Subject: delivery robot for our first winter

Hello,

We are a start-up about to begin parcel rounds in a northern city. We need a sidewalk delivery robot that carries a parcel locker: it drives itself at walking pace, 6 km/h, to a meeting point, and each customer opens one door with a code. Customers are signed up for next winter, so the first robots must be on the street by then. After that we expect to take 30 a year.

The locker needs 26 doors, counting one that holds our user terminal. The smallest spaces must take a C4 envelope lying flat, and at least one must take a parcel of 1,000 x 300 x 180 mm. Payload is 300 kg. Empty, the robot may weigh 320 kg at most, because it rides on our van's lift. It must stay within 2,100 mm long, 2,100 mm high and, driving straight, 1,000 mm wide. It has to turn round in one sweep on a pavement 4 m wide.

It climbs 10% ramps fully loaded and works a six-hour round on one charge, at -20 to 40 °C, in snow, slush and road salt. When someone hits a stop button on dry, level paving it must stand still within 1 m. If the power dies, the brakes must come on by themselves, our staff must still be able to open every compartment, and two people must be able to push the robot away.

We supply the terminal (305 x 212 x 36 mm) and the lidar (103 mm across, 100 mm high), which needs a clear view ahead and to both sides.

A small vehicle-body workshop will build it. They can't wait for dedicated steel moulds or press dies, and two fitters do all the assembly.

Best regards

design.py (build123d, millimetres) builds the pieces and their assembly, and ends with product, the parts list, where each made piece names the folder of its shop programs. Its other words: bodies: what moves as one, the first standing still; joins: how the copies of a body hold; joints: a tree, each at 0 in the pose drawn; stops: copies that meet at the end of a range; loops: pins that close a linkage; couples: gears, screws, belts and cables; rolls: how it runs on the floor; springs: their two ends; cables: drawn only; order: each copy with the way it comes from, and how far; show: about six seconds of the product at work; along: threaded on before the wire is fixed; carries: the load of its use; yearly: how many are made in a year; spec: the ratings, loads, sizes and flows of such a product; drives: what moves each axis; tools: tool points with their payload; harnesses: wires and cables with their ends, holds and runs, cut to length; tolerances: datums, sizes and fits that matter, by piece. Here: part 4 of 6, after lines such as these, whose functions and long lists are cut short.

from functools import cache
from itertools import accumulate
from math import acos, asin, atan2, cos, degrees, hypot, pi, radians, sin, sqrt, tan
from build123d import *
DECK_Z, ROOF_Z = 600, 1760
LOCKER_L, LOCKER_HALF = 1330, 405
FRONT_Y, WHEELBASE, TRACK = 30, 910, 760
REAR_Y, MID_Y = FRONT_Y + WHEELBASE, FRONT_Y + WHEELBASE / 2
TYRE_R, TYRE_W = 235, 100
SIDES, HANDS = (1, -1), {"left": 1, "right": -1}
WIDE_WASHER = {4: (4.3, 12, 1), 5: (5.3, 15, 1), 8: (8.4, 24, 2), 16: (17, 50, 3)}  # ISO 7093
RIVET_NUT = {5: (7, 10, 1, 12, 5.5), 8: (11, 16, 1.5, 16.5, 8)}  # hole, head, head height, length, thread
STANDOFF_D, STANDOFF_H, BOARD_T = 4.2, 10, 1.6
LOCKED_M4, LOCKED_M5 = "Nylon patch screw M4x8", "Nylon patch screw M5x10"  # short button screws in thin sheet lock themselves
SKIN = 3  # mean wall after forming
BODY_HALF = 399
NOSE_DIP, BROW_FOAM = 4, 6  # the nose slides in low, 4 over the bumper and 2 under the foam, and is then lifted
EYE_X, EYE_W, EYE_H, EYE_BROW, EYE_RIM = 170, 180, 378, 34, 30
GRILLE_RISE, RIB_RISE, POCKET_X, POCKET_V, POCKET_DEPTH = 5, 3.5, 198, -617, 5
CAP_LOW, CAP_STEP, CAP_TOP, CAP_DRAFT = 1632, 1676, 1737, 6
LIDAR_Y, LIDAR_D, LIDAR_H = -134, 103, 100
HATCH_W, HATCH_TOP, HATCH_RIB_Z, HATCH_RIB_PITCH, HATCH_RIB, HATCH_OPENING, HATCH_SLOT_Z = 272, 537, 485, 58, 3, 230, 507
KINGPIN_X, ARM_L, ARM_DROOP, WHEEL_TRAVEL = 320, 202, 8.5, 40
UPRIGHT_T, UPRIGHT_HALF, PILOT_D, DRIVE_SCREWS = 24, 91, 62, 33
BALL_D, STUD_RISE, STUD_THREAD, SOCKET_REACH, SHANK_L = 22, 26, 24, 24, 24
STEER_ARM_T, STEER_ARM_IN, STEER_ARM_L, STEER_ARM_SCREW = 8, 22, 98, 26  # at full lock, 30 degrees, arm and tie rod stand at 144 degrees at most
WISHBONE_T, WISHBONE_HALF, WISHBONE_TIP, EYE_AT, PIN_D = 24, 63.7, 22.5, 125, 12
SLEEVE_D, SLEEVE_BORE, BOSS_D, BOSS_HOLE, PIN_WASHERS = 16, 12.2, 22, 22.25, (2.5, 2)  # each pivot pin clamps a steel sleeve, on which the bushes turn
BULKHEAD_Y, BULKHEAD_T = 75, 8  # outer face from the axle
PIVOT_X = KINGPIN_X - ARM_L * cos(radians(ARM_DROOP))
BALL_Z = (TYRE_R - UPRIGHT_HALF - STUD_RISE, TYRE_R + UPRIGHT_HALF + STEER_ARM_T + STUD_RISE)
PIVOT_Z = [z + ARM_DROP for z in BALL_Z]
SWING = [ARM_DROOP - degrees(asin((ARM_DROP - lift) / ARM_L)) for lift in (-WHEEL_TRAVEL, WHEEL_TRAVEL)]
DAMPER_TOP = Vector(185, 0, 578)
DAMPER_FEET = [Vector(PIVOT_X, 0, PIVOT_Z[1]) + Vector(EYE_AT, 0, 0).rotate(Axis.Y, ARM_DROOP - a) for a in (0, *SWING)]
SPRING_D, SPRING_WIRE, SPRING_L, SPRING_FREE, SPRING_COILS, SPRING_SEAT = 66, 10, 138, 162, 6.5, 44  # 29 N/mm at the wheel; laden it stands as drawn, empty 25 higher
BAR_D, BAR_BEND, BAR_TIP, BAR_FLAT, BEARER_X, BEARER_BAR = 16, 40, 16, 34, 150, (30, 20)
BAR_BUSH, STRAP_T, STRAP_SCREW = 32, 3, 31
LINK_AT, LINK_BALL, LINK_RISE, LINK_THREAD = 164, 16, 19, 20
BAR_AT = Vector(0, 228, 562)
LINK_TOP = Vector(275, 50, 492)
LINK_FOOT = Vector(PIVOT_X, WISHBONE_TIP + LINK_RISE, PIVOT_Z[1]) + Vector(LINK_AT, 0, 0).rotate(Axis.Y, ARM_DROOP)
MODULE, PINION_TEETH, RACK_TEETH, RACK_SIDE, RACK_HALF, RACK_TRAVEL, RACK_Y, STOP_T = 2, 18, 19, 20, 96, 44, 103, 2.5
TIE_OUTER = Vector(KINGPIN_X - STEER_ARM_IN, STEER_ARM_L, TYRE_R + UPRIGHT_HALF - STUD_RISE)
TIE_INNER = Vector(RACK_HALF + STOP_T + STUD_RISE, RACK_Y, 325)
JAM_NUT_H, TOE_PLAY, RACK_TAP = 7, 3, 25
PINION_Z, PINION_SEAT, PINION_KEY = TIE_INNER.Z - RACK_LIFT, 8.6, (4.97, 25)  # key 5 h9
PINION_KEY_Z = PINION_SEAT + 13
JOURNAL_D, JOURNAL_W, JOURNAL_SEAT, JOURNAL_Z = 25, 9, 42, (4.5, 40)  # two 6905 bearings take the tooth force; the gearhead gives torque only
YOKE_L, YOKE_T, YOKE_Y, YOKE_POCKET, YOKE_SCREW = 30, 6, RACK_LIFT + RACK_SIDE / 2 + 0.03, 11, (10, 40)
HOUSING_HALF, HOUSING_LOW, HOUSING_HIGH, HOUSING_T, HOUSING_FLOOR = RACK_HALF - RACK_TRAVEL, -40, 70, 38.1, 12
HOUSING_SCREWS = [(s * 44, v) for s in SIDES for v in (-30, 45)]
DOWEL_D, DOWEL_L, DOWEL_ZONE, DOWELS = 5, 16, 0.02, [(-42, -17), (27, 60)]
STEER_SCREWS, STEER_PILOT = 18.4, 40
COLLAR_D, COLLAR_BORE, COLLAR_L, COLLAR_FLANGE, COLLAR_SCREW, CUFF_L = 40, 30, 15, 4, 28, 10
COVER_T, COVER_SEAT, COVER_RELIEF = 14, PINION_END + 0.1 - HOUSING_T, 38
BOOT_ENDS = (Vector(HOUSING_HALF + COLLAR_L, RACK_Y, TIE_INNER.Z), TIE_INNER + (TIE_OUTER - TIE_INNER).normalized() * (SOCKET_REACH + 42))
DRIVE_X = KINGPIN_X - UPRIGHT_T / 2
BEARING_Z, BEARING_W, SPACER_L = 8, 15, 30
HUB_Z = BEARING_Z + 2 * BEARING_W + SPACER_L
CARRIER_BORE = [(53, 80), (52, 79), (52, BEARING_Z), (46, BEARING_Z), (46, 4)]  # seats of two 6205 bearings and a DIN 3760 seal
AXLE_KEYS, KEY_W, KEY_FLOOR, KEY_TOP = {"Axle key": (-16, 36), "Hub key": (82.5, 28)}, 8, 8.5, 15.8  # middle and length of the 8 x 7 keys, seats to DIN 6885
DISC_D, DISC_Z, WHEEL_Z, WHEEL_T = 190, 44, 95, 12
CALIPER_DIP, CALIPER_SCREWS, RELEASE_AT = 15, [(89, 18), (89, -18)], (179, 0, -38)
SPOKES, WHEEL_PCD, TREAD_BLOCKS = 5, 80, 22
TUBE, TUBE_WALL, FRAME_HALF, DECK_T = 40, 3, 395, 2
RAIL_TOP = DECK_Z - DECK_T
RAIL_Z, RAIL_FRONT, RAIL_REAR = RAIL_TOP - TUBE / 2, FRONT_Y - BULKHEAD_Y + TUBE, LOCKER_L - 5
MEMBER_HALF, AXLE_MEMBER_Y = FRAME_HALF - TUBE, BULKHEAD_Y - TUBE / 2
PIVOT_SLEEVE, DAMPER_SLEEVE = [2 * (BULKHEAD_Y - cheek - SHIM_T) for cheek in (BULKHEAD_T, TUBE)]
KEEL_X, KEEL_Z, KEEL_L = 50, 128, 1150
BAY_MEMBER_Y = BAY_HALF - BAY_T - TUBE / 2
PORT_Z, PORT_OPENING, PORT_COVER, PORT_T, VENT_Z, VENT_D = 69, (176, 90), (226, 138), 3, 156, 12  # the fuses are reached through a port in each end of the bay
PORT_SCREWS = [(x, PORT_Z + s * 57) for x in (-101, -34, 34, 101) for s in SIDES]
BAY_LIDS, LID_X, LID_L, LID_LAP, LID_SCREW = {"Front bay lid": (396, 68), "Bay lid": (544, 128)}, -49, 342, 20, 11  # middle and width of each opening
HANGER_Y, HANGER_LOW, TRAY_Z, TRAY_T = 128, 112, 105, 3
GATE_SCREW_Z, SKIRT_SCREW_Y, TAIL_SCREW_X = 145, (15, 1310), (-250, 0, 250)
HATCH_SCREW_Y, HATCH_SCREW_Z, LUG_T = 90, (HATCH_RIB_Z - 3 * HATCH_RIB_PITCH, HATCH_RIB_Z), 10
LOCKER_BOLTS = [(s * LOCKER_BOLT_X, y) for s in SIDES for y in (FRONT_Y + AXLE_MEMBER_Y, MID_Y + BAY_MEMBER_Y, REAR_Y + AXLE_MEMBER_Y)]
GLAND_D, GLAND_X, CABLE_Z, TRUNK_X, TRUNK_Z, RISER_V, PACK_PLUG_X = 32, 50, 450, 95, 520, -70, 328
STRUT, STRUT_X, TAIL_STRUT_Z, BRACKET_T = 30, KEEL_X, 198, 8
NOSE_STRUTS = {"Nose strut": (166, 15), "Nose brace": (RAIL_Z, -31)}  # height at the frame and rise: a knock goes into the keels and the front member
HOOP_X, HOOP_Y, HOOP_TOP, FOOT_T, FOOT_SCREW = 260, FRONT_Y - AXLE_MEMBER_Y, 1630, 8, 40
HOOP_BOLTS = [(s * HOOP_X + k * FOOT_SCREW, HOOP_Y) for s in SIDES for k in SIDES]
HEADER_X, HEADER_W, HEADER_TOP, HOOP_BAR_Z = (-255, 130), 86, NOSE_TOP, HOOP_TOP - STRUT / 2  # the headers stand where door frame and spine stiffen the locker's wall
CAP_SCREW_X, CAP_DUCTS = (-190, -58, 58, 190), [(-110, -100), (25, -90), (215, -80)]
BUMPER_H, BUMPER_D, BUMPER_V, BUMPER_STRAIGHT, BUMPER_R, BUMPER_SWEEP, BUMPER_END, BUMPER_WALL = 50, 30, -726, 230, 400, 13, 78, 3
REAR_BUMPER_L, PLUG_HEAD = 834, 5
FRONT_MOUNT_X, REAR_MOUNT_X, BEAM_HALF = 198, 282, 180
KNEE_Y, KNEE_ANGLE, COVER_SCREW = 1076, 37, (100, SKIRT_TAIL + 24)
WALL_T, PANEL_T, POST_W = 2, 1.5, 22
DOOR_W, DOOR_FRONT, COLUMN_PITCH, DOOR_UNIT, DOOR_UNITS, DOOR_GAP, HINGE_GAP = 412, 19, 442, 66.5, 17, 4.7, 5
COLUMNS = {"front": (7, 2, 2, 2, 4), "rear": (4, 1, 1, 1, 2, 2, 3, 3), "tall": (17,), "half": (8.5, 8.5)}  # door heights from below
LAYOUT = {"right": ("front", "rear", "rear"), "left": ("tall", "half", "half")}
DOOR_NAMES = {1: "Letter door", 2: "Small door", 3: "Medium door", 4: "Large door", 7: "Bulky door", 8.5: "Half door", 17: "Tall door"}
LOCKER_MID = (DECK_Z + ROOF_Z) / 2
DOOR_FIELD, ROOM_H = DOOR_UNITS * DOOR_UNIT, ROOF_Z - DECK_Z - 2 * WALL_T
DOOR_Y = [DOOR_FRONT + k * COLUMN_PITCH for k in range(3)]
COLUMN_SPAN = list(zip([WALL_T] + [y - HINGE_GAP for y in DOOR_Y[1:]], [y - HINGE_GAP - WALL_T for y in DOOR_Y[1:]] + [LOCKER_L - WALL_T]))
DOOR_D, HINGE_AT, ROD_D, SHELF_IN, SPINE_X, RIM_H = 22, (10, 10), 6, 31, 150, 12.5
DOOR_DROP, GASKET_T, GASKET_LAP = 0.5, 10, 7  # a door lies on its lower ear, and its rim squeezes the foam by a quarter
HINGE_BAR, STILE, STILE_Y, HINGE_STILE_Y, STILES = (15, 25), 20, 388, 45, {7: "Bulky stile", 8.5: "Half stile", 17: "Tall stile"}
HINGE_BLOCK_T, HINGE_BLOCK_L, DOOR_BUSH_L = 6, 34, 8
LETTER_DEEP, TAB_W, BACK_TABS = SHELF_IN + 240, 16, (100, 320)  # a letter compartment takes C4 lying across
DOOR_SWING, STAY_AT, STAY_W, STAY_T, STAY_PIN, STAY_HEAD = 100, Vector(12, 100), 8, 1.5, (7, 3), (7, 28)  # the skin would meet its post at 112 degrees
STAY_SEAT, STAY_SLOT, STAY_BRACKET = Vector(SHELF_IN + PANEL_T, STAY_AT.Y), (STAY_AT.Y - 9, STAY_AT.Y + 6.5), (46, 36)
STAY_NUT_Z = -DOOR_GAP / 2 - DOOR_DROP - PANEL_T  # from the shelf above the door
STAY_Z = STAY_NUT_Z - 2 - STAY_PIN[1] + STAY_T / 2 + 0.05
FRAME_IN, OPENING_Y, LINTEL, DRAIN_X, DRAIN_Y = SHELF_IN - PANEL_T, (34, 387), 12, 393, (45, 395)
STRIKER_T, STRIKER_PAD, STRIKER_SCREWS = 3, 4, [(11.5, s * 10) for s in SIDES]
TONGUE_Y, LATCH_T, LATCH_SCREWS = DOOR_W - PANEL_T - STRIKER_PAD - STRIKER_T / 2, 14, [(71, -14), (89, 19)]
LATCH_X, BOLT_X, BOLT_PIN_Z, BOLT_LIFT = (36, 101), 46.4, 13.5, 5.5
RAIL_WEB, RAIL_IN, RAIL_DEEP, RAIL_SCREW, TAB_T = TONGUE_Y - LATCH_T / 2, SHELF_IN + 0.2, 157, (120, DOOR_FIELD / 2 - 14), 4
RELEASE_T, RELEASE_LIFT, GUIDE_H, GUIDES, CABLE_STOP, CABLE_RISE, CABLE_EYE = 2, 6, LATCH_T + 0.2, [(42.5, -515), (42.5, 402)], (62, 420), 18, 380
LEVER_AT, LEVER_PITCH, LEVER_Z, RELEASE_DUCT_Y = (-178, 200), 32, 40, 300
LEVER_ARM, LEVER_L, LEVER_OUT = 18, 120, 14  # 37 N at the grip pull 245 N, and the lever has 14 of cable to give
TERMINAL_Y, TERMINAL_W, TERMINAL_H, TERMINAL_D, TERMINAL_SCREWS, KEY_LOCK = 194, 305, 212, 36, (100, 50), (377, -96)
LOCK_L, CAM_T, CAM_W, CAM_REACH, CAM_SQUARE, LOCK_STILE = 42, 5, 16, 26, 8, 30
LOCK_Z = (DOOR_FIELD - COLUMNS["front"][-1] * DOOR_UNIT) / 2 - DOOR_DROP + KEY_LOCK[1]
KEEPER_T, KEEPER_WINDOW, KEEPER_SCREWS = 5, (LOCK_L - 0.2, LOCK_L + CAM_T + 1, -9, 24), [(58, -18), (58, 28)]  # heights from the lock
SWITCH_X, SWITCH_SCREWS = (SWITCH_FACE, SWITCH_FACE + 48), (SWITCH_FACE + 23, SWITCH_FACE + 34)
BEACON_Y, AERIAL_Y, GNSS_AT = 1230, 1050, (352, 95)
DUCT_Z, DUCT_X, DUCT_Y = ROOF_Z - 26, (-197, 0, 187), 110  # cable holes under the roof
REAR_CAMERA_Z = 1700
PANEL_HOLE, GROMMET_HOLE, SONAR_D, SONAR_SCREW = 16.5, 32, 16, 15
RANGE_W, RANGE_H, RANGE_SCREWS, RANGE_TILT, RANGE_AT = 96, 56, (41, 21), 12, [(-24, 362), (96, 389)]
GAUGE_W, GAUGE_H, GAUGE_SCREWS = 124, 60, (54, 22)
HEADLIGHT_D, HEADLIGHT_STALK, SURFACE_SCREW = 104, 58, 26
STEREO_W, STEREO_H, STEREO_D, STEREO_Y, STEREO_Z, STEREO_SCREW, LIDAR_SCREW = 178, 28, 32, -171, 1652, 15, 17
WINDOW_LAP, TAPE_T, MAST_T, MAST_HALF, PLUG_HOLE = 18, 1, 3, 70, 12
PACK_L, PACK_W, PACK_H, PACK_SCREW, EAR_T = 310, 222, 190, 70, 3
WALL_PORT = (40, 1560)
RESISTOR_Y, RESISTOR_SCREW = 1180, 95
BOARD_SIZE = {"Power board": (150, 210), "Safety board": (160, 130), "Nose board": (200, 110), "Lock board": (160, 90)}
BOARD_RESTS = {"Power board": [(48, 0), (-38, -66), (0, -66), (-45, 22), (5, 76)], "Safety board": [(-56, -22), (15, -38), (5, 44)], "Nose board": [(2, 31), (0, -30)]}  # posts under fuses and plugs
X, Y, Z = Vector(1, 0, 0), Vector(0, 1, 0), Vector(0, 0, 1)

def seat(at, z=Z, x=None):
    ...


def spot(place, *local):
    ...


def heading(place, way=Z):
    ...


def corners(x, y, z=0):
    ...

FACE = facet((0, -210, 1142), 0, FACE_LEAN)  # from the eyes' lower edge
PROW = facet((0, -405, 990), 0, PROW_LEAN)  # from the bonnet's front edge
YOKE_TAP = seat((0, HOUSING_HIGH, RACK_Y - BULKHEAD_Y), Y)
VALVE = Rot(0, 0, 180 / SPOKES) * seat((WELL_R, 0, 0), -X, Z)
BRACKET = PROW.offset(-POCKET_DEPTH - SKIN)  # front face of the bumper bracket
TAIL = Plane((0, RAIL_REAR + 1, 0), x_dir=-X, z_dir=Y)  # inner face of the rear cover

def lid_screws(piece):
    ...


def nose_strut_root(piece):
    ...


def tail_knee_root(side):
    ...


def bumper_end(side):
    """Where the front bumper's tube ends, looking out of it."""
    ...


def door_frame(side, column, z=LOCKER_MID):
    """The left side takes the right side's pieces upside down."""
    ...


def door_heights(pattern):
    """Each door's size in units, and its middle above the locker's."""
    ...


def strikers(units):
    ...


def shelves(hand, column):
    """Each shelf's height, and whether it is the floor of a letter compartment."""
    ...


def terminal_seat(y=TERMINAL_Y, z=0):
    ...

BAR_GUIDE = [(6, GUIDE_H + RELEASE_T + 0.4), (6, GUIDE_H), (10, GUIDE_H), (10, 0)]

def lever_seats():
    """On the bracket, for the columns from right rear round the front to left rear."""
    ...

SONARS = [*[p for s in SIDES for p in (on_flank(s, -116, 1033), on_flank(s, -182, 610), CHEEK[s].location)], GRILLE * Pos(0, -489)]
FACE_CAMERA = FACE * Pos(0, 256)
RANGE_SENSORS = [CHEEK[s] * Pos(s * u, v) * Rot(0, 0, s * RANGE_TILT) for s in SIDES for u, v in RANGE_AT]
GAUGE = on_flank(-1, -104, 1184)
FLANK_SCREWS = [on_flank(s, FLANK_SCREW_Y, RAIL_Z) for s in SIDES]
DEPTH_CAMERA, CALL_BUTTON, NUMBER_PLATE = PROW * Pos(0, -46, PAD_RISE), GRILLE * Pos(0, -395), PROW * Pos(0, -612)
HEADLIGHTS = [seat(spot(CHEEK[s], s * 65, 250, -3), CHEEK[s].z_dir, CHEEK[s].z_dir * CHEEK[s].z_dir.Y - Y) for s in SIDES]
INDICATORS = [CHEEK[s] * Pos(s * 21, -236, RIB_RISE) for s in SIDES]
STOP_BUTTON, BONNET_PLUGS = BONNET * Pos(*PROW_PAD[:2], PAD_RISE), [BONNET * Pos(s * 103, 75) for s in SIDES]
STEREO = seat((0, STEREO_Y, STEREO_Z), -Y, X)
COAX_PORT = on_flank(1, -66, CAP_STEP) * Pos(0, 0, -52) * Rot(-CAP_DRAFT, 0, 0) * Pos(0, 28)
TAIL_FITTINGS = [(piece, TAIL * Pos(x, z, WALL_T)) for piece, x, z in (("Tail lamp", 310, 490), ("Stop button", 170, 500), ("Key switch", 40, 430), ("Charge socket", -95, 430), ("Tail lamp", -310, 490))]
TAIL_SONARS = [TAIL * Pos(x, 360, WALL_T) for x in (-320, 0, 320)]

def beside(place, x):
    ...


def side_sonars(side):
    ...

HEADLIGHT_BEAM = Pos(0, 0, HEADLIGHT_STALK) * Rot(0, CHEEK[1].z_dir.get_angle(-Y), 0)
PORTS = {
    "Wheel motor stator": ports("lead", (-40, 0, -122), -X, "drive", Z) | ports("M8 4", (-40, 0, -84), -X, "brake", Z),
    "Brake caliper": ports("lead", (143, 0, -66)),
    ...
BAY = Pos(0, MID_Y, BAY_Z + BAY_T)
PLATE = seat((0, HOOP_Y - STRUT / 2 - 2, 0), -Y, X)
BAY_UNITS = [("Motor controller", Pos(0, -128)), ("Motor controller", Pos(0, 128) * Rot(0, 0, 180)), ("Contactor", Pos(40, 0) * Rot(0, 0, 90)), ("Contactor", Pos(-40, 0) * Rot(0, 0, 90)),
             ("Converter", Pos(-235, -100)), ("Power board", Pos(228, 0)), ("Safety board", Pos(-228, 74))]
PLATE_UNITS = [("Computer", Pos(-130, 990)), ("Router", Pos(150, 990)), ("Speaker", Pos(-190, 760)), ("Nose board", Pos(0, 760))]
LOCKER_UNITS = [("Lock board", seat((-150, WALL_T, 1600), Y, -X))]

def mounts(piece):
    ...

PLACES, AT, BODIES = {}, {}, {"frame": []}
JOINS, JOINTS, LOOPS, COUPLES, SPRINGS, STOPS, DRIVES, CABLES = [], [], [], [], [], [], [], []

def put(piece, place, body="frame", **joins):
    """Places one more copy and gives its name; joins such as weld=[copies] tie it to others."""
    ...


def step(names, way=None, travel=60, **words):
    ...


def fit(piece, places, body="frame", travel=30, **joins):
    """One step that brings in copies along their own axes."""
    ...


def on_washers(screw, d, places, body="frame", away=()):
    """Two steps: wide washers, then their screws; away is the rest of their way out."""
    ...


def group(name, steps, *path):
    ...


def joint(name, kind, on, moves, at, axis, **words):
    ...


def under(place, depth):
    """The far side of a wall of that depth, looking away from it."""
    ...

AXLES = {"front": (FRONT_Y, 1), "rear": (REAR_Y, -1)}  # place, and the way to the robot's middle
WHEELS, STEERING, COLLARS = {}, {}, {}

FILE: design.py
def steering_unit(axle):
    y, e = AXLES[axle]
    base = seat((0, y + e * BULKHEAD_Y, PINION_Z), Y * e, X * -e)
    rack_at, pinion_body, rack_body = Vector(0, y + e * RACK_Y, TIE_INNER.Z), f"{axle} pinion", f"{axle} rack"
    housing, motor, shaft = put("Rack housing", base), put("Steering motor", base), put("Steering shaft", base, pinion_body)
    key = put("Pinion key", base * seat((0, 4, PINION_KEY_Z), Y, Z), pinion_body)
    pinion, rack = put("Pinion", base * Rot(0, 0, 90), pinion_body, glue=shaft), put("Rack", Pos(rack_at), rack_body)  # retaining compound takes up the key's play; it sets once the cover is on
    bearings = [step([put("Pinion bearing outer", base * Pos(0, 0, z)), put("Pinion bearing inner", base * Pos(0, 0, z), pinion_body)], Y * e) for z in JOURNAL_Z]
    steps = group(f"{axle} steering", [
        step([motor, shaft]), step(key, Z, 20), step(housing, Y * e),
        fit("Cap screw M5x20", [base * Pos(p) for p in corners(STEER_SCREWS, STEER_SCREWS, HOUSING_FLOOR)], travel=50), bearings[0], step(pinion, Y * e),
        fit("Cover dowel", [base * Pos(*p, HOUSING_T - DOWEL_L / 2) for p in DOWELS], press=housing)], Y * e * 125)
    steps += [step(rack, Y * e), fit("Rack yoke", [base * Pos(0, YOKE_Y + YOKE_T / 2, RACK_Y - BULKHEAD_Y)]), bearings[1], step(put("Rack cover", base * Pos(0, 0, HOUSING_T)), Y * e),
              fit("Cap screw M6x60", [base * Pos(*p, HOUSING_T + COVER_T) for p in HOUSING_SCREWS], travel=65),
              fit("Yoke screw", [base * YOKE_TAP * Pos(0, 0, YOKE_Y + YOKE_T + YOKE_SCREW[1] - HOUSING_HIGH)], travel=35), fit("Yoke nut", [base * YOKE_TAP], travel=20)]
    for hand, s in HANDS.items():
        COLLARS[axle, hand] = put("Boot collar", seat(rack_at + X * s * HOUSING_HALF, X * s, Z))
        steps += [step(COLLARS[axle, hand], X * s), fit("Cap screw M5x16", beside(AT[COLLARS[axle, hand]] * Pos(0, 0, COLLAR_FLANGE), COLLAR_SCREW))]
    name = joint(f"{axle} steering", "slide", "frame", rack_body, rack_at, X, range=[-RACK_TRAVEL, RACK_TRAVEL])
    joint(pinion_body, "hinge", "frame", pinion_body, base.position, Y)
    COUPLES.append({"follows": pinion_body, "drive": name, "ratio": 360 / (pi * MODULE * PINION_TEETH), "between": [pinion, rack]})
    # Laden and at rest, full lock takes 1,300 N; the brakes are then lifted, and the wheel motors roll the tyres round the kingpins.
    DRIVES.append({"joint": name, "by": [motor, shaft], "rated": 1800, "peak": 3000, "speed": 70, "brake": False})
    STEERING[axle] = motor
    return steps


def wheel_drive(name, axis, plate):
    """Upright, bearings, axle, hub, gearmotor and brake, built on the bench. axis: z outward, x toward the robot's middle."""
    fixed, wheel, rotor_body, out, inward = f"{name} upright", f"{name} wheel", f"{name} rotor", heading(axis), heading(axis, X)
    along = lambda z: axis * Pos(0, 0, z)
    carrier, axle = put("Bearing carrier", axis, fixed), put("Axle", axis, wheel)
    bearing = lambda z: step([put("Wheel bearing outer", along(z), fixed), put("Wheel bearing inner", along(z), wheel)], out, 90)
    steps = [step(carrier), bearing(BEARING_Z)]
    steps += [step(put(piece, along(BEARING_Z + BEARING_W), body), out, 80) for piece, body in (("Outer spacer", fixed), ("Inner spacer", wheel))]
    steps += [bearing(HUB_Z - BEARING_W), step(put("Circlip", along(HUB_Z + 0.05), fixed), out), step(axle, -out, 130),
              *[step(put(key, axis * seat((KEY_FLOOR, 0, z), X, Z), wheel), path=[inward * 4.5, out * 4 * z]) for key, (z, _) in AXLE_KEYS.items()],
              step(put("Shaft seal", under(along(CARRIER_BORE[1][1]), 0), fixed, press=carrier), out), step(put("Upright", plate, fixed), -out)]
    case, output = put("Gearbox case", axis, fixed), put("Gearbox output", axis, wheel)
    stator, rotor = put("Wheel motor stator", axis, fixed), put("Wheel motor rotor", axis, rotor_body)
    radial = heading(plate, -X) * cos(radians(CALIPER_DIP)) - Z * sin(radians(CALIPER_DIP))
    caliper = put("Brake caliper", seat(axis.position, out, radial), fixed)
    release = put("Brake release", AT[caliper] * seat(RELEASE_AT, X, Y), f"{name} brake release")
    steps += [step([case, output, stator, rotor], -out), fit("Cap screw M8x45", [axis * Pos(p) for p in corners(DRIVE_SCREWS, DRIVE_SCREWS, 32)], fixed, 100),
              step(put("Hub", axis, wheel), out), fit("Washer M20", [along(101)], wheel), fit("Centre lock nut", [along(104)], wheel),
              step(put("Brake disc", axis, wheel), out, 90), step([caliper, release], radial),
              fit("Cap screw M8x35", [under(AT[caliper] * Pos(p), 0) for p in CALIPER_SCREWS], fixed, 40)]
    joint(wheel, "hinge", fixed, wheel, spot(axis, 0, 0, TRACK / 2 - DRIVE_X), X)
    joint(f"{name} brake release", "hinge", fixed, f"{name} brake release", AT[release].position, radial, range=[0, 90], holds_by=[caliper, release])
    joint(rotor_body, "hinge", fixed, rotor_body, spot(axis, 0, 0, -100), X)
    COUPLES.append({"follows": rotor_body, "drive": wheel, "ratio": 25, "between": [rotor, output], "unit": True})
    DRIVES.append({"joint": wheel, "by": [stator, rotor], "rated": 50, "peak": 120, "speed": 408, "brake": True})
    WHEELS[name] = {"motor": stator, "caliper": caliper}
    return steps


def corner(axle, hand):
    (y, e), s, name = AXLES[axle], HANDS[hand], f"{axle} {hand}"
    point = lambda x, dy, z: Vector(s * x, y + e * dy, z)
    out, inward, fixed = X * s, Y * e, f"{name} upright"
    slope = Vector(s * cos(radians(ARM_DROOP)), 0, -sin(radians(ARM_DROOP)))
    normal = Vector(s * sin(radians(ARM_DROOP)), 0, cos(radians(ARM_DROOP)))
    axis = seat(point(DRIVE_X, 0, TYRE_R), out, inward)
    stack = (("Washer M12", -inward, 0, 20), ("Pivot pin", -inward, PIN_WASHERS[0], 170), ("Washer M10", inward, 0, 20), ("Lock nut M10", inward, PIN_WASHERS[1], 20))
    pin = lambda at: [fit(piece, [seat(at + way * (BULKHEAD_Y + rise), way)], travel=travel) for piece, way, rise, travel in stack]
    shims = lambda at, length, way: [step([put("Pivot shim", seat(at + Y * k * length / 2, Y * k)) for k in SIDES], way, 40)]

    bench = wheel_drive(name, axis, seat(point(KINGPIN_X, 0, TYRE_R), out, Y * s))
    top = TYRE_R + UPRIGHT_HALF + STEER_ARM_T
    bench += [step(put("Steering arm", seat(point(KINGPIN_X, 0, top - STEER_ARM_T / 2), out.cross(inward), out), fixed), Z),
              fit("Cap screw M8x25", [Pos(point(KINGPIN_X, k * STEER_ARM_SCREW, top)) for k in SIDES], fixed)]
    pins = []
    for level, way, ball_z, pivot_z in zip(("lower", "upper"), SIDES, BALL_Z, PIVOT_Z):
        body, ball, pivot = f"{name} {level} wishbone", point(KINGPIN_X, 0, ball_z), point(PIVOT_X, 0, pivot_z)
        arm, cup = put("Wishbone", seat(pivot, normal, slope), body), seat(ball, normal * way, slope)
        parts = [step(arm), *[fit("Pivot bush", [seat(pivot + Y * k * WISHBONE_HALF, Y * k)], body, press=arm) for k in SIDES],
                 fit("Pivot sleeve", [seat(pivot - Y * PIVOT_SLEEVE / 2, Y)], travel=140),
                 step([put("Wishbone joint", cup, body, press=arm), put("Wishbone joint stud", seat(ball, Z * way), fixed)], normal * way, 40),
                 fit("Joint circlip", [under(cup, WISHBONE_T / 2 + 0.1)], body, 10)]
        bench += group(body, parts, Z * -way * 40)
        pins += shims(pivot, PIVOT_SLEEVE, out) + pin(pivot)
        if level == "lower":
            joint(f"{name} suspension", "hinge", "frame", body, pivot, Y * -s, range=SWING)
            joint(f"{name} kingpin", "ball", body, fixed, ball, Z)
        else:
            joint(body, "hinge", "frame", body, pivot, Y * -s)
            LOOPS.append({"between": [body, fixed], "at": ball, "axis": Z, "type": "ball"})

    inner, outer, link, rack = point(*TIE_INNER), point(*TIE_OUTER), f"{name} tie rod", f"{axle} rack"
    way = (outer - inner).normalized()
    bench += group(link, [
        step([put("Ball joint socket", seat(outer, Z - way * way.Z, -way), link), put("Ball joint stud", Pos(outer), fixed)]),
        fit("Jam nut", [seat(outer - way * (SOCKET_REACH + TOE_PLAY), -way)], link), step(put("Tie rod", seat(inner + way * SOCKET_REACH, way), link), -way),
        step([put("Axial joint socket", seat(inner, -way), link), put("Axial joint stud", seat(inner, -out), rack)], -way)], Z * -24, inward * 100)
    bench += [fit("Lock nut M12", [Pos(outer.X, outer.Y, top)], fixed), fit("Stop washer", [seat(point(RACK_HALF + STOP_T, RACK_Y, TIE_INNER.Z), -out)], rack)]
    cuffs = [point(*end) for end in BOOT_ENDS]
    boot = put("Rack boot", seat(cuffs[0], out, out.cross(cuffs[1] - cuffs[0]).cross(out)), press=COLLARS[axle, hand])
    bench += [step(boot, -out, 140), step(put("Boot clip", AT[boot] * Pos(0, 0, 1.5 - CUFF_L), clamp=boot), -out, 20)]
    SPRINGS.append({"copy": boot, "from": ["frame", cuffs[0]], "to": [link, cuffs[1]]})  # a bellows, which stretches with next to no force
    joint(link, "ball", rack, link, inner, way)
    LOOPS.append({"between": [link, fixed], "at": outer, "axis": Z, "type": "ball"})
    steps = group(f"{name} corner", bench, out * 400) + pins

    foot, head = point(*DAMPER_FEET[0]), point(*DAMPER_TOP)
    strut = seat(foot, head - foot, Y.cross(head - foot))
    tube, rod = put("Damper body", strut, f"{name} damper"), put("Damper rod", strut, f"{name} damper rod")
    spring = put("Coil spring", strut * Pos(0, 0, SPRING_SEAT))
    nuts = [step(put(piece, AT[spring] * Pos(0, 0, z), f"{name} damper"), -heading(strut), 70) for piece, z in (("Spring seat", 0), ("Seat lock nut", -12))]
    steps += group(f"{name} strut", [step([tube, rod]), fit("Damper sleeve", [seat(head - Y * DAMPER_SLEEVE / 2, Y)], travel=80), step(spring, -heading(strut), 200), *nuts], heading(strut) * 280)
    steps += shims(head, DAMPER_SLEEVE, Z) + pin(head)
    steps += [fit(piece, [seat(foot + way * WISHBONE_TIP, way)], f"{name} upper wishbone", travel) for piece, way, travel in (("Eye screw", -inward, 62), ("Lock nut M8", inward, 16))]
    joint(f"{name} damper eye", "hinge", "frame", f"{name} damper rod", head, Y)
    joint(f"{name} damper", "slide", f"{name} damper rod", f"{name} damper", spot(strut, 0, 0, 120), heading(strut))
    LOOPS.append({"between": [f"{name} damper", f"{name} upper wishbone"], "at": foot, "axis": Y})
    SPRINGS.append({"copy": spring, "from": [f"{name} damper", AT[spring].position], "to": [f"{name} damper rod", spot(AT[spring], 0, 0, SPRING_L)]})
    STOPS.extend({"joint": f"{name} suspension", "at": a, "between": [tube, rod]} for a in SWING)

    wheel, middle = f"{name} wheel", axis * Pos(0, 0, TRACK / 2 - DRIVE_X)
    rim = put("Rim", middle, wheel)
    WHEELS[name]["tyre"] = put("Tyre", middle, wheel, press=rim)  # levered over the flange, and seated by its air
    WHEELS[name]["steps"] = group(wheel, [step(rim), step(put("Wheel centre", axis * Pos(0, 0, WHEEL_Z), wheel, weld=rim), out), fit("Tyre valve", [middle * VALVE], wheel, 12, snap=rim),
                                          step(WHEELS[name]["tyre"], out, 110)], out * 130)
    WHEELS[name]["steps"].append(fit("Cap screw M8x25", [axis * Rot(0, 0, k * 360 / SPOKES) * Pos(WHEEL_PCD / 2, 0, WHEEL_Z + WHEEL_T) for k in range(SPOKES)], wheel))
    return steps


def anti_roll_bar(axle):
    """The bar turns with its left link; its twist is the hinge of the right link's stud."""
    (y, e), name = AXLES[axle], f"{axle} anti-roll bar"
    point = lambda s, p: Vector(s * p.X, y + e * p.Y, p.Z)
    middle = point(0, BAR_AT)
    bar = put("Anti-roll bar", seat(middle, X.cross(point(0, LINK_TOP) - middle), X), name)
    bushes = lambda way, rise=0: [seat(middle + X * s * BEARER_X + Z * rise, way, X) for s in SIDES]
    swung = {}  # the links lean outward until the bar is up
    steps = [step([put("Bar bush", at) for at in bushes(Z)], -Z, 30), step(bar, path=[Z * -40], aside=swung), fit("Bar bush", bushes(-Z)), fit("Bar strap", bushes(-Z, BAR_BUSH / 2), travel=40),
             fit("Cap screw M8x20", [at * Pos(0, k * STRAP_SCREW, STRAP_T) for at in bushes(-Z, BAR_BUSH / 2) for k in SIDES])]
    joint(name, "hinge", "frame", name, middle, X)
    joint(f"{name} twist", "hinge", name, f"{name} right end", middle, X, flexes=bar)
    links = []
    for (hand, s), body in zip(HANDS.items(), (name, f"{name} right end")):
        foot, top, link, wishbone = point(s, LINK_FOOT), point(s, LINK_TOP), f"{axle} {hand} drop link", f"{axle} {hand} upper wishbone"
        links.append((put("Drop link", seat(foot, top - foot, Y.cross(top - foot)), link), put("Drop link stud", seat(foot, Y * -e), wishbone), put("Drop link stud", seat(top, X * -s), body),
                      put("Lock nut M10", seat(top - X * s * (LINK_RISE + 0.4 * BAR_D), X * -s), body)))
        swung |= dict.fromkeys(links[-1][:3:2], X * s * (LINK_THREAD + 2))
        joint(link, "ball", wishbone, link, foot, (top - foot).normalized())
        LOOPS.append({"between": [link, body], "at": top, "axis": X, "type": "ball"})
    return [step(link[:3], Y * e, 30) for link in links] + steps + [step(link[3], heading(AT[link[3]]), 16) for link in links]


def welded_frame():
    rails = [put(f"{hand.title()} rail", Pos(s * (FRAME_HALF - TUBE / 2), 0, RAIL_Z)) for hand, s in HANDS.items()]
    member = lambda piece, y: put(piece, Pos(0, y, RAIL_Z), weld=rails)
    bay_members, tail = [member("Bay member", MID_Y + s * BAY_MEMBER_Y) for s in SIDES], member("Tail member", RAIL_REAR - TUBE / 2)
    members, bulkheads = [], []
    for y, e in AXLES.values():
        for way, piece in ((-e, "Outer bulkhead"), (e, "Inner bulkhead")):
            members.append(member("Axle member" if members else "Front member", y + way * AXLE_MEMBER_Y))
            bulkheads.append(put(piece, seat((0, y + way * (BULKHEAD_Y - BULKHEAD_T), 0), Y * way, X * -way), weld=members[-1]))
    bay = put("Bay", BAY, weld=bay_members)
    steps = [step(rails[0]), step([*bay_members, tail, *members[1:]], -X), step(rails[1], -X), step(members[0], -Y), step(bulkheads, -Z)]
    steps += [step(put("Nose lug", seat(Z * RAIL_Z, Z * s, X * s), weld=members[0]), X * s) for s in SIDES]
    steps.append(step([put("Member boss", seat(AT[m].position + X * s * DAMPER_TOP.X, Y), weld=m) for m in members for s in SIDES], Y, 50))
    steps.append(step([put("Bar bearer", seat((s * BEARER_X, y, RAIL_TOP), Z, X * e), weld=[m, bay_members[e > 0]]) for (y, e), m in zip(AXLES.values(), members[1::2]) for s in SIDES], Z))
    ends = [put("Bay end", BAY * seat(X * s * MEMBER_HALF, X * s, Y * s), weld=[bay, rail]) for s, rail in zip(SIDES, rails)]
    steps += group("bay", [step(bay), press_in(bay, BAY_UNITS), step(ends, Z)], Z * -520)
    nuts = [fit("Rivet nut M5", [AT[wall] * Pos(p) for p in PORT_SCREWS], crimp=wall) for wall in ends] + [fit("Vent plug", [AT[wall] * Pos(0, VENT_Z)], snap=wall) for wall in ends]
    for s, rail in zip(SIDES, rails):
        keel = put("Keel", Pos(s * KEEL_X, MID_Y, KEEL_Z), weld=bulkheads)
        hangers = [put("Hanger", seat((s * (FRAME_HALF - 15), MID_Y + k * HANGER_Y, 0), Z, X * s), weld=rail) for k in SIDES]
        steps += [step(keel, -Z), step(hangers, X * s), step(put("Battery tray", seat((0, MID_Y, TRAY_Z), Z, X * s), weld=[keel, bay, *hangers]), -Z, 300)]
        nuts.append(fit("Rivet nut M5", [seat((s * FRAME_HALF, y, RAIL_Z), X * s) for y in SKIRT_SCREW_Y], crimp=rail))
        nuts += [fit("Rivet nut M5", [AT[h] * seat((15, 0, GATE_SCREW_Z), X)], crimp=h) for h in hangers]
        steps.append(step([put("Hatch lug", seat((s * (BODY_HALF + HATCH_RIB), MID_Y + k * HATCH_SCREW_Y, z), Z * s * k, X * s), weld=h) for k, h in zip(SIDES, hangers) for z in HATCH_SCREW_Z], X * s))
        nuts += [fit("Keel plug", [seat((s * KEEL_X, MID_Y + k * KEEL_L / 2, KEEL_Z), Y * k)], press=keel) for k in SIDES]
    for end, (plate, inner), plane, way, trunks in (("Nose", bulkheads[:2], BRACKET, -Y, [-1]), ("Tail", bulkheads[2:], TAIL, Y, SIDES)):
        if end == "Nose":
            struts = [put(piece, Pos(s * STRUT_X, 0, 0) * nose_strut_root(piece), weld=root) for piece, root in zip(NOSE_STRUTS, (plate, members[0])) for s in SIDES]
            beam = put("Bumper beam", plane * Pos(0, BUMPER_V, -BRACKET_T - TUBE / 2), weld=struts[:2])
            backing, ends_on_bracket = [beam], struts[2:]
            nuts += [fit("Keel plug", [AT[beam] * seat(X * s * BEAM_HALF, X * s, Y)], press=beam) for s in SIDES]
        else:
            struts = [put("Tail strut", Pos(s * STRUT_X, 0, 0), weld=plate) for s in SIDES]
            backing, ends_on_bracket = [put("Tail knee", tail_knee_root(s), weld=strut) for s, strut in zip(SIDES, struts)], struts
            nuts += [fit("Rivet nut M5", [Pos(s * STRUT_X, RESISTOR_Y + k * RESISTOR_SCREW, TAIL_STRUT_Z + STRUT / 2) for k in SIDES], crimp=strut) for s, strut in zip(SIDES, struts)]
        bracket = put(f"{end} bracket", plane.location, weld=ends_on_bracket + backing)
        steps += [step(struts, way), step(backing, way), step(bracket, way)]
        face = lambda host, x, z: AT[host] * Pos(x * heading(AT[host], X).X, z, BULKHEAD_T)
        glands = [face(plate, s * GLAND_X, CABLE_Z) for s in SIDES]
        nuts += [fit("Cable gland", glands), fit("Gland nut", [under(at, BULKHEAD_T) for at in glands])]
        for host, motors in ((plate, ()), (inner, (-GLAND_X, 0, GLAND_X))):
            nuts.append(fit("Bulkhead grommet", [face(host, s * TRUNK_X, TRUNK_Z) for s in trunks] + [face(host, x, CABLE_Z) for x in motors], snap=host))
    for x, y in LOCKER_BOLTS + HOOP_BOLTS:
        nuts.append(fit("Rivet nut M8", [Pos(x, y, RAIL_TOP)], crimp=next(m for m in members + bay_members if abs(AT[m].position.Y - y) < 1)))
    return steps + nuts + [fit("Rivet nut M5", [seat((x, RAIL_REAR, RAIL_Z), Y) for x in TAIL_SCREW_X], crimp=tail)]


def bumpers():
    steps = []
    for piece, plug, plane, x, v, ends in (("Front bumper", "Front bumper plug", BRACKET, FRONT_MOUNT_X, BUMPER_V, [bumper_end(s) for s in SIDES]),
                                           ("Rear bumper", "Rear bumper plug", TAIL, REAR_MOUNT_X, TAIL_STRUT_Z, [seat((s * REAR_BUMPER_L / 2, 0, 0), X * s) for s in SIDES])):
        bar = put(piece, plane * Pos(0, v, RIVET_NUT[8][2] + BUMPER_D / 2))
        parts = [step(bar), fit("Rivet nut M8", [under(AT[bar] * Pos(s * x, 0), BUMPER_D / 2) for s in SIDES], crimp=bar)]
        steps += group(piece.lower(), parts + [fit(plug, [AT[bar] * end], press=bar) for end in ends], plane.z_dir * 100)
        steps.append(fit("Cap screw M8x35", [under(plane * Pos(s * x, v), BRACKET_T) for s in SIDES], travel=40))
    return steps


def hoop():
    feet = [put("Hoop foot", Pos(s * HOOP_X, HOOP_Y, DECK_Z)) for s in SIDES]
    posts = [put("Hoop post", Pos(s * HOOP_X, HOOP_Y, 0), weld=foot) for s, foot in zip(SIDES, feet)]
    bar, plate = put("Hoop bar", Pos(0, HOOP_Y, HOOP_TOP - STRUT / 2), weld=posts), put("Equipment plate", PLATE, weld=posts)
    parts = [step(bar), step(posts, -Z), step(feet, -Z), step(plate, -Y)]
    parts.append(fit("Hoop pad", [seat((x, 0, HOOP_BAR_Z), Y, X) for x in HEADER_X], weld=bar))
    return group("hoop", parts + [press_in(plate, PLATE_UNITS)] + equip(plate, PLATE_UNITS), Z * 60) + on_washers("Cap screw M8x35", 8, [Pos(x, y, DECK_Z + FOOT_T) for x, y in HOOP_BOLTS])


LATCHES, LINTELS, HELD_OFF, OFF_TABS = {}, {}, {}, [Y * 2.2, Z * 1200]


def shelving(hand, column, walls):
    """On the bench, with a rod through their ears, a column's shelves are edge-welded to the lintels of its door frame, and the letter back is plug-welded on from behind."""
    s, pattern, place = HANDS[hand], LAYOUT[hand][column], ("front", "middle", "rear")[column]
    name, inset = f"{hand.title()} {place}", lambda x: Pos(spot(door_frame(s, column), x))
    frame = put(f"{name} door frame", inset(FRAME_IN + PANEL_T / 2), weld=[*walls, "Locker floor-1", "Locker roof-1"])
    stack = [put(f"{place.title()} letter shelf" if letter else f"{name} shelf", Pos(0, 0, LOCKER_MID + z), weld=[frame, *walls]) for z, letter in shelves(hand, column)]
    parts, letters = [step(frame), step(stack, X * -s)], COLUMNS[pattern].count(1)
    if letters:
        parts.append(step(put(f"{place.title()} letter back", Pos(LETTER_DEEP - LOCKER_HALF, 0, LOCKER_MID), weld=stack[: letters + 1]), X, 300))
    if pattern == "front":
        parts.append(fit("Release bracket", [AT[stack[-1]] * Pos(*LEVER_AT, PANEL_T / 2)], weld=stack[-1]))
    bracket = seat(inset(SHELF_IN).position + Vector(0, sum(STAY_SLOT) / 2, DOOR_FIELD / 2), Z, X * -s)
    LINTELS[hand, column] = [*stack, put("Stay bracket", bracket, weld="Locker roof-1")]
    steps = group(f"{name.lower()} shelves", parts, *OFF_TABS) if stack else [step(frame, path=OFF_TABS)]
    return steps, step(put(f"{pattern.title()} door gasket", inset(FRAME_IN - GASKET_T / 2), glue=frame), X * s)


def locker_shell():
    """Built up from the front: each wall is pushed onto the tabs of the column before it, and plug-welded from its open side.
    Frames are welded from their rebates, spines from the left. Powder goes on the outside and the rebates; the compartments stay bare."""
    ends = {}
    for piece, up, z in (("Locker floor", 1, DECK_Z), ("Locker roof", -1, ROOF_Z)):
        pan, frames = put(piece, Pos(0, 0, z)), [(s, door_frame(s, c)) for s in SIDES for c in range(3)]
        lugs = [put("Hinge lug", f * Pos(0, HINGE_AT[1], s * up * DOOR_FIELD / 2) * Rot(90 + 90 * s * up, 0, 0) * Pos(0, -HINGE_AT[1]), weld=pan) for s, f in frames]
        tabs = [put("Rail tab", f * seat((RAIL_SCREW[0], RAIL_WEB - PANEL_T, s * up * RAIL_SCREW[1]), -Y, X * s * up), weld=pan) for s, f in frames]
        ends[piece] = [step(pan), step([*lugs, *tabs], Z * up)]
    floor, roof = "Locker floor-1", "Locker roof-1"
    walls = [put(piece, Pos(0, y, 0), weld=[floor, roof]) for piece, y in (("Front wall", 0), ("Front partition", COLUMN_SPAN[1][0]), ("Partition", COLUMN_SPAN[2][0]), ("Rear wall", 0))]
    spines = [put(f"{c} spine", Location(), weld=[floor, *walls[k : k + 2]]) for k, c in enumerate(("Front", "Middle", "Rear"))]
    steps, gaskets = ends["Locker floor"] + [step(walls[0], Z)], []
    for column, spine in enumerate(spines):
        steps.append(step(spine, Z, 1200))
        for hand in LAYOUT:
            stack, gasket = shelving(hand, column, walls[column : column + 2])
            steps += stack
            gaskets.append(gasket)
        steps.append(step(walls[column + 1], path=OFF_TABS))
    steps += group("roof", ends["Locker roof"] + [step([stops[-1] for stops in LINTELS.values()], -Z)], Z * 60) + gaskets
    steps += [press_in(walls[0], LOCKER_UNITS), *equip(walls[0], LOCKER_UNITS), fit("Grommet", [seat((WALL_PORT[0], 0, WALL_PORT[1]), -Y)], snap=walls[0])]
    steps += [fit("Grommet", [seat((x, span[0], DUCT_Z), Y) for x in DUCT_X], snap=wall) for span, wall in zip(COLUMN_SPAN[1:], walls[1:])]
    steps += [fit("Grommet", [seat((SPINE_X, y, DUCT_Z), -X) for y in (DUCT_Y, RELEASE_DUCT_Y)], snap=spines[0]), fit("Wall seal", [seat((0, 0, 0), -Y, X)], glue=walls[0])]
    steps += flush_sensor("Face camera", seat((0, LOCKER_L, REAR_CAMERA_Z), Y, X), WALL_T, 100)
    for piece, y in (("Beacon", BEACON_Y), ("Aerial", AERIAL_Y)):
        steps += [fit(piece, [Pos(0, y, ROOF_Z)]), step(put("Panel nut", under(Pos(0, y, ROOF_Z), WALL_T)), path=[Z * -70, X * -450])]
    return steps


def bay_lids():
    floor, steps = Pos(0, 0, DECK_Z + WALL_T), []
    for (piece, (y, _)), door in zip(BAY_LIDS.items(), DOOR_Y):
        way = [Z * 60, Y * (door + DOOR_W / 2 - y), X * -600]
        places, rise = [floor * Pos(p) for p in lid_screws(piece)], RIVET_NUT[5][2]
        layers = ([put("Rivet nut M5", p, crimp="Locker floor-1") for p in places], put(f"{piece} gasket", floor, glue="Locker floor-1"),
                  put(piece, floor * Pos(0, 0, rise)), [put("Button screw M5x20", p * Pos(0, 0, rise + PORT_T)) for p in places])
        steps += [step(layer, path=way) for layer in layers]
    return steps


def hand_release(hand, column, lifted):
    """A lever behind the terminal's keyed door draws the column's release bar: the steps on the rail, and those at the bracket."""
    s, pattern, name = HANDS[hand], LAYOUT[hand][column], f"{hand} release {'ABC'[column]}"
    web = lambda x, z, rise=0: Vector(s * (LOCKER_HALF - x), DOOR_Y[column] + RAIL_WEB + rise, LOCKER_MID + z)
    bar = put({"front": "Front release bar", "rear": "Release bar"}.get(pattern, "Left release bar"), seat(web(0, 0, GUIDE_H + RELEASE_T / 2 + 0.2), Z, X * -s), f"{name} bar")
    on_rail = [fit("Bar guide", [seat(web(*at), Y) for at in GUIDES]), fit("Cable stop", [seat(web(*CABLE_STOP), Y, Z)]), fit(LOCKED_M4, [seat(web(*at, -PANEL_T), -Y) for at in (*GUIDES, CABLE_STOP)]),
               step(bar, Y, 30), *on_washers(LOCKED_M4, 4, [seat(web(*at, BAR_GUIDE[0][1]), Y) for at in GUIDES])]
    ferrule = web(*CABLE_STOP, CABLE_RISE) + Z * 6
    on_rail.append(fit("Release ferrule", [Pos(ferrule)], travel=12))
    at = AT["Release bracket-1"] * lever_seats()[3 + column if s > 0 else 2 - column]
    bush, lever = put("Release bush", at), put("Release lever", at, name)
    joint(name, "hinge", "frame", name, spot(at, 0, -LEVER_ARM, LEVER_OUT), X, range=[0, degrees(RELEASE_LIFT / LEVER_ARM)], after=lifted, holds_by="hand")
    joint(f"{name} bar", "slide", "frame", f"{name} bar", web(*GUIDES[1], GUIDE_H + RELEASE_T / 2), Z)
    COUPLES.append({"follows": f"{name} bar", "drive": name, "ratio": radians(LEVER_ARM), "cable": True})
    lane, z = DUCT_X[1 + s] + 6 * column - 9, DUCT_Z - 8
    way = [(ferrule + Z * 6, Z), (web(CABLE_STOP[0], 475, CABLE_RISE), Z), (web(135, z - LOCKER_MID, CABLE_RISE), X * -s), (Vector(s * 190, DOOR_Y[column] + 350, z - 6), -Y)]
    way += [(Vector(lane, DOOR_Y[c] - HINGE_GAP, z), -Y) for c in range(column, 0, -1)]
    way += [(Vector(SPINE_X, RELEASE_DUCT_Y + 6 - 6 * column, z), -X)] * (s > 0) + [(spot(at, 0, 0, -30), -Y)]
    sheath = [["frame", *stop] for stop in way]
    CABLES.append({"d": 5, "finish": "black plastic", "through": sheath})
    CABLES.append({"d": 1.5, "finish": "stainless steel", "through": [[f"{name} bar", web(CABLE_STOP[0], CABLE_EYE, GUIDE_H + RELEASE_T), Z], ["frame", ferrule - Z * 12, Z], *sheath, [name, spot(at, 0, 0, LEVER_OUT), -Y]]})
    return on_rail, [step([bush, lever], -Y, 80), fit("Panel nut", [under(at, WALL_T)], travel=40)]


def door_stay(name, at, top, lintel):
    """The stay is pushed out through its slot before the door is hung, and screwed to it before the rod goes in: its nut, itself and its screw."""
    up, inward, body = heading(at).Z, heading(at, X), f"{name} stay"
    place = lambda p, z: Vector(*tuple(spot(at, *p))[:2], top + z)
    stay = put("Door stay", seat(place(STAY_AT, STAY_Z), Z * up, inward), body)
    joint(body, "hinge", name, body, AT[stay].position, Z)
    LOOPS.append({"between": [body, "frame"], "at": place(STAY_SEAT, STAY_Z), "axis": Z, "type": "slot", "along": inward})
    STOPS.append({"joint": name, "at": DOOR_SWING, "between": [stay, lintel]})
    return (fit("Clinch nut M5", [seat(place(STAY_AT, STAY_NUT_Z), -Z)], name, 10, press=BODIES[name][0]), step(stay, path=[inward * 30, Z * -20, inward * -260]),
            step(put("Stay screw", seat(place(STAY_AT, STAY_NUT_Z - 2), -Z), name), path=[Z * -14, inward * -35, Y * LOCKER_L]))


def lock_keeper(rail):
    """The steps on the rail, and those once it is in."""
    web = lambda x, z, rise=0: AT[rail] * seat((x, RAIL_WEB + rise, LOCK_Z + z), Y)
    on_rail = [fit("Clinch nut M5", [web(*p) for p in KEEPER_SCREWS], press=rail), step(put("Door switch", AT[rail] * Pos(0, RAIL_WEB, LOCK_Z)), Y, 30),
               fit("Button screw M3x8", [under(web(x, 0), PANEL_T) for x in SWITCH_SCREWS])]
    return on_rail, [step(put("Lock keeper", AT[rail] * Pos(0, RAIL_WEB - PANEL_T, LOCK_Z)), -Y), fit(LOCKED_M5, [under(web(*p), PANEL_T + KEEPER_T) for p in KEEPER_SCREWS], travel=60)]

def door_column(hand, column):
    s, pattern = HANDS[hand], LAYOUT[hand][column]
    frame, out = door_frame(s, column), X * s
    rail = put({"front": "Front lock rail", "rear": "Lock rail"}.get(pattern, "Left lock rail"), frame)
    ends = [frame * seat((RAIL_SCREW[0], RAIL_WEB, w * RAIL_SCREW[1]), Y) for w in SIDES]
    rail_steps, screws, door_steps, cases, lifted = [step(rail), fit("Clinch nut M5", ends, press=rail)], [], [], [], {}
    switch, keeper = lock_keeper(rail) if pattern == "front" else ([], [])
    for k, (units, z) in enumerate(door_heights(pattern)):
        name, at, terminal = f"{hand} door {'ABC'[column]}{k + 1}", frame * Pos(0, 0, z + s * DOOR_DROP), (pattern, k) == ("front", 4)
        door = put("Terminal door" if terminal else DOOR_NAMES[units], at, name)
        half, release, aside = (units * DOOR_UNIT - DOOR_GAP) / 2, {}, {}
        nut, stay, stay_screw = door_stay(name, at, LOCKER_MID - s * z + units * DOOR_UNIT / 2, LINTELS[hand, column][::-s][k])
        parts = [step(door), nut]
        for w in SIDES:
            boss = put("Hinge block", at * Pos(0, 0, w * (half - PANEL_T - HINGE_BLOCK_T / 2)), name, glue=door)
            parts += [step(boss, path=[Y * 15, out * -30]), fit("Door bush", [at * seat((*HINGE_AT, w * half), Z * w)], name, 10, press=boss)]
        if units in STILES:
            parts.append(step([put(STILES[units], at * Pos(PANEL_T + STILE / 2, y), name, glue=door) for y in [STILE_Y] + [HINGE_STILE_Y] * (units == DOOR_UNITS)], -out))
        if terminal:
            screen, lock = at * terminal_seat(), at * terminal_seat(*KEY_LOCK)
            parts.append(step(put("Terminal stile", at * Pos(PANEL_T + STILE / 2, KEY_LOCK[0]), name, glue=door), -out))
            parts += [step([put("Terminal", screen, name), put("Terminal screen", screen, name)], out), fit(LOCKED_M4, [under(screen * Pos(p), PANEL_T) for p in corners(*TERMINAL_SCREWS)], name),
                      step([put("Key lock", lock, name), put("Key lock plug", lock, "lock cam")], out), fit("Panel nut", [under(lock, PANEL_T + STILE)], name, 50)]
            parts += [step(put("Key lock cam", lock, "lock cam"), -out, 20), *on_washers(LOCKED_M5, 5, [under(lock, LOCK_L + CAM_T)], "lock cam")]
            release[joint("key lock", "hinge", name, "lock cam", lock.position, X, range=[0, 90])] = 90
        for dz, word in zip([] if terminal else strikers(units), ("", " lower")):
            latch, body = seat(spot(at, 0, TONGUE_Y, dz), Z, -out), f"{name}{word} bolt"
            parts += [step(put("Striker pad", at * Pos(0, DOOR_W - PANEL_T, dz), name), -out), step(put("Striker", latch, name), -out),
                      fit("Button screw M3x12", [at * seat((x, DOOR_W, dz + v), Y) for x, v in STRIKER_SCREWS], name)]
            case, bolt = put("Latch case", latch), put("Latch bolt", Pos(spot(latch, BOLT_X)), body)
            cases.append(case)
            rail_steps.append(step([case, bolt], Y, 30))
            screws += [seat(spot(latch, x, 0, v) - Y * (LATCH_T / 2 + PANEL_T), -Y) for x, v in LATCH_SCREWS]
            release[joint(f"{name}{word} latch", "slide", "frame", body, spot(latch, BOLT_X, 0, 10), Z, range=[0, BOLT_LIFT], holds_by=[case, bolt])] = BOLT_LIFT
            aside[bolt] = Z * BOLT_LIFT
        joint(name, "hinge", "frame", name, spot(at, *HINGE_AT), Z * -s, range=[0, DOOR_SWING], after=release, holds_by="hand")
        door_steps += [stay, *group(name, parts, *[Y * -18] * terminal, out * 70)]
        if terminal:  # its cam is hooked into the keeper, and the hinge side swung in
            door_steps[-1]["turn"] = {"at": spot(at, LOCK_L, RAIL_WEB - PANEL_T - KEEPER_T), "axis": Z * s, "angle": 3.5}
        else:
            door_steps[-1]["aside"] = aside
            lifted |= release
        leaf = [copy for body in [name] + ["lock cam"] * terminal for copy in BODIES[body] if copy not in stay_screw["put"]]
        HELD_OFF[door] = aside | dict.fromkeys(leaf, out * 100)
        door_steps.append(stay_screw | {"aside": HELD_OFF[door]})
    LATCHES[hand, column] = rail, sorted(cases, key=lambda c: -AT[c].position.Z)
    on_rail, at_bracket = hand_release(hand, column, lifted)
    steps = group(f"{hand} rail {'ABC'[column]}", rail_steps + [fit(LOCKED_M4, screws)] + switch + on_rail, Z * -1180)
    steps += [step(put(LOCKED_M5, under(at, PANEL_T + TAB_T)), path=[Y * -70, Z * (LOCKER_MID - at.position.Z) / 10]) for at in ends] + keeper + at_bracket
    rod = spot(frame, *HINGE_AT)
    return steps, door_steps + [step(put("Hinge rod", Pos(rod.X, rod.Y, DECK_Z + WALL_T)), Z, 1170), fit("Rod plug", [Pos(rod.X, rod.Y, ROOF_Z)], press="Locker roof-1")]


def locker():
    shell, columns = locker_shell(), [door_column(hand, column) for hand in LAYOUT for column in range(3)]
    steps = group("locker", shell + [s for rails, _ in columns for s in rails], Z * 40, Y * 60)
    for s in SIDES:
        steps += on_washers("Cap screw M8x25", 8, [Pos(x, y, DECK_Z + WALL_T) for x, y in LOCKER_BOLTS if x * s > 0], away=[X * s * 200])
    steps += on_washers("Cap screw M5x50", 5, [seat((x, WALL_T, HOOP_BAR_Z), Y) for x in HEADER_X], away=[Y * 70])  # with these and its four lower screws out, the nose draws off forward by itself
    return steps + bay_lids() + [s for _, doors in columns for s in doors] + [fit("GNSS aerial", [Pos(*GNSS_AT, ROOF_Z)], glue="Locker roof-1")]


def flush_sensor(piece, place, wall=SKIN, travel=20):
    return [step(put(piece, place * Pos(0, 0, SKIN - wall)), -heading(place), travel), fit("Button screw M3x8", beside(place, SONAR_SCREW))]


def panel_mount(piece, place, wall, *parts):
    unit = [put(piece, place), *[put(part, place * at) for part, at in parts]]
    if piece == "Stop button":
        unit.append(put("Stop button head", place))
    return [step(unit, heading(place), 30), fit("Panel nut", [under(place, wall)], travel=20)]


def dressed_nose():
    nose = put("Nose", Location())
    steps = [step(nose), fit("Number plate", [NUMBER_PLATE], glue=nose), fit("Bonnet plug", BONNET_PLUGS, snap=nose)]
    for x in HEADER_X:
        header = put("Nose header", Pos(x, 0, 0), glue=nose)
        steps += group(header.lower(), [step(header), fit("Clinch nut M5", [seat((x, HOOP_Y - STRUT / 2 - 2, HOOP_BAR_Z), -Y)], press=header)], Y * 60)
    for s in SIDES:
        tape = put("Window tape", FACE * Pos(0, 0, -TAPE_T / 2) * Rot(0, 90 - 90 * s, 0), glue=nose)
        window = put("Eye window", FACE * Pos(0, 0, -TAPE_T - SKIN / 2) * Rot(0, 90 - 90 * s, 0), glue=tape)
        display = put("Eye display", FACE * Pos(s * EYE_X, EYE_H / 2, -TAPE_T - SKIN), glue=window)
        steps += [step(layer, -FACE.z_dir) for layer in (tape, window, display)]
    for piece, at in [("Sonar", at) for at in SONARS] + [("Face camera", FACE_CAMERA)]:
        steps += flush_sensor(piece, at)
    for at in RANGE_SENSORS:
        steps += [step(put("Range sensor", at * Pos(0, 0, -SKIN)), -heading(at), 20), fit("Range window", [at]), fit("Button screw M3x12", [at * Pos(p) for p in corners(*RANGE_SCREWS, 3)])]
    steps += [step([put("Battery gauge", GAUGE), put("Battery gauge screen", GAUGE)], heading(GAUGE)), fit("Button screw M3x12", [GAUGE * Pos(p) for p in corners(*GAUGE_SCREWS, 5)]),
              fit("Lock nut M3", [under(GAUGE * Pos(p), SKIN) for p in corners(*GAUGE_SCREWS)], travel=10)]
    for pieces, at in ((["Depth camera"], DEPTH_CAMERA), (["Call button", "Call button lens"], CALL_BUTTON)):
        steps += [step([put(piece, at) for piece in pieces], heading(at)), fit(LOCKED_M4, [under(p, SKIN) for p in beside(at, SURFACE_SCREW)], travel=15)]
    for at, low in zip(HEADLIGHTS, INDICATORS):
        steps.append(fit("Wide washer M16", [under(at, SKIN)], glue=nose))
        steps += panel_mount("Headlight", at, SKIN + WIDE_WASHER[16][2], ("Headlight lens", HEADLIGHT_BEAM)) + panel_mount("Indicator", low, SKIN)
    steps = group("nose", steps + panel_mount("Stop button", STOP_BUTTON, SKIN), Vector(0, -1, -NOSE_DIP), Y * -480)
    return steps + on_washers(LOCKED_M5, 5, beside(PROW * Pos(0, POCKET_V, -POCKET_DEPTH), POCKET_X)) + [s for at in FLANK_SCREWS for s in on_washers(LOCKED_M5, 5, [at])]


def sensor_cap():
    top, floor = Pos(0, LIDAR_Y, CAP_TOP), put("Cap floor", Pos(0, 0, CAP_LOW))
    steps = [step(floor), fit("Clinch nut M5", [AT[floor] * Pos(x, HOOP_Y) for x in CAP_SCREW_X], press=floor), fit("Sensor mast", [Location()], weld=floor),
             fit("Grommet", [AT[floor] * Pos(p) for p in CAP_DUCTS], snap=floor)]
    steps += group("cap shell", [step(put("Cap", Location(), glue=floor)), fit("Coax elbow", [COAX_PORT]), fit("Coax nut", [under(COAX_PORT, SKIN)], travel=20)], Z * 120)
    steps += [fit("Stereo camera", [STEREO], travel=50), fit(LOCKED_M4, [under(p, MAST_T) for p in beside(STEREO, STEREO_SCREW)], travel=15), step([put("Lidar", top), put("Lidar window", top)], Z),
              fit("Button screw M4x12", [under(top * Pos(p), SKIN + MAST_T) for p in corners(LIDAR_SCREW, LIDAR_SCREW)], travel=130), step(put("Brow seal", Pos(0, 0, HOOP_TOP), glue=floor), -Z)]
    return group("cap", steps, Z * 80) + on_washers("Cap screw M5x40", 5, [under(Pos(x, HOOP_Y, HOOP_TOP), STRUT) for x in CAP_SCREW_X])


def rear_cover():
    steps = [step(put("Rear cover", TAIL.location))] + [s for piece, at in TAIL_FITTINGS for s in panel_mount(piece, at, WALL_T)] + [s for at in TAIL_SONARS for s in flush_sensor("Tail sonar", at, WALL_T)]
    return group("rear cover", steps, Y * 60) + [fit("Button screw M5x20", [TAIL * Pos(x, RAIL_Z, WALL_T) for x in TAIL_SCREW_X]),
                                                fit(LOCKED_M5, beside(TAIL * Pos(0, COVER_SCREW[1], WALL_T), COVER_SCREW[0]))]


def skirt(hand):
    s = HANDS[hand]
    hatch = seat((s * (BODY_HALF + SKIN), MID_Y, 0), X * s, Y * s)
    steps = group(f"{hand} skirt", [step(put(f"{hand.title()} skirt", Location())), *[part for at in side_sonars(s) for part in flush_sensor("Side sonar", at)]], X * s * 60)
    return steps + [*on_washers("Button screw M5x20", 5, [seat((s * BODY_HALF, y, RAIL_Z), X * s) for y in SKIRT_SCREW_Y]),
                    fit("Hatch", [hatch]), fit(LOCKED_M5, [p for z in HATCH_SCREW_Z for p in beside(hatch * Pos(0, z, HATCH_RIB), HATCH_SCREW_Y)])]


def fixings(host, units, boards):
    return [AT[host] * at * Pos(p) for piece, at in units if (piece in BOARD_SIZE) == boards for p in mounts(piece)]


def press_in(host, units, t=2):
    """The standoffs and nuts of a sheet's boards and units."""
    parts = [put("Standoff", p * Pos(0, 0, -t), press=host) for p in fixings(host, units, True)] + [put("Clinch nut M5", under(p, t), press=host) for p in fixings(host, units, False)]
    return step(parts, -heading(AT[host] * units[0][1]), 40)


def equip(host, units, t=2, travel=60):
    rise, up, steps = STANDOFF_H - t, heading(AT[host] * units[0][1]), []
    for piece, at in units:
        if piece in BOARD_RESTS:
            steps.append(fit("Board rest", [AT[host] * at * Pos(*p) for p in BOARD_RESTS[piece]], travel=travel, glue=host))
        unit = put(piece, AT[host] * at * Pos(0, 0, rise * (piece in BOARD_SIZE)))
        if piece == "Motor controller":
            gasket = fit("Controller gasket", [AT[unit] * seat(*PORTS[piece]["steering"][1:])], glue=unit)
            steps += group(unit.lower(), [step(unit), gasket], up * 15, heading(AT[unit], Y) * 45, up * travel)
        else:
            steps.append(step(unit, up, travel))
    steps.append(fit("Button screw M3x8", [p * Pos(0, 0, rise + BOARD_T) for p in fixings(host, units, True)], travel=travel))
    return steps + [fit(LOCKED_M5, [p * Pos(0, 0, EAR_T) for p in places], travel=travel) for places in [fixings(host, units, False)] if places]
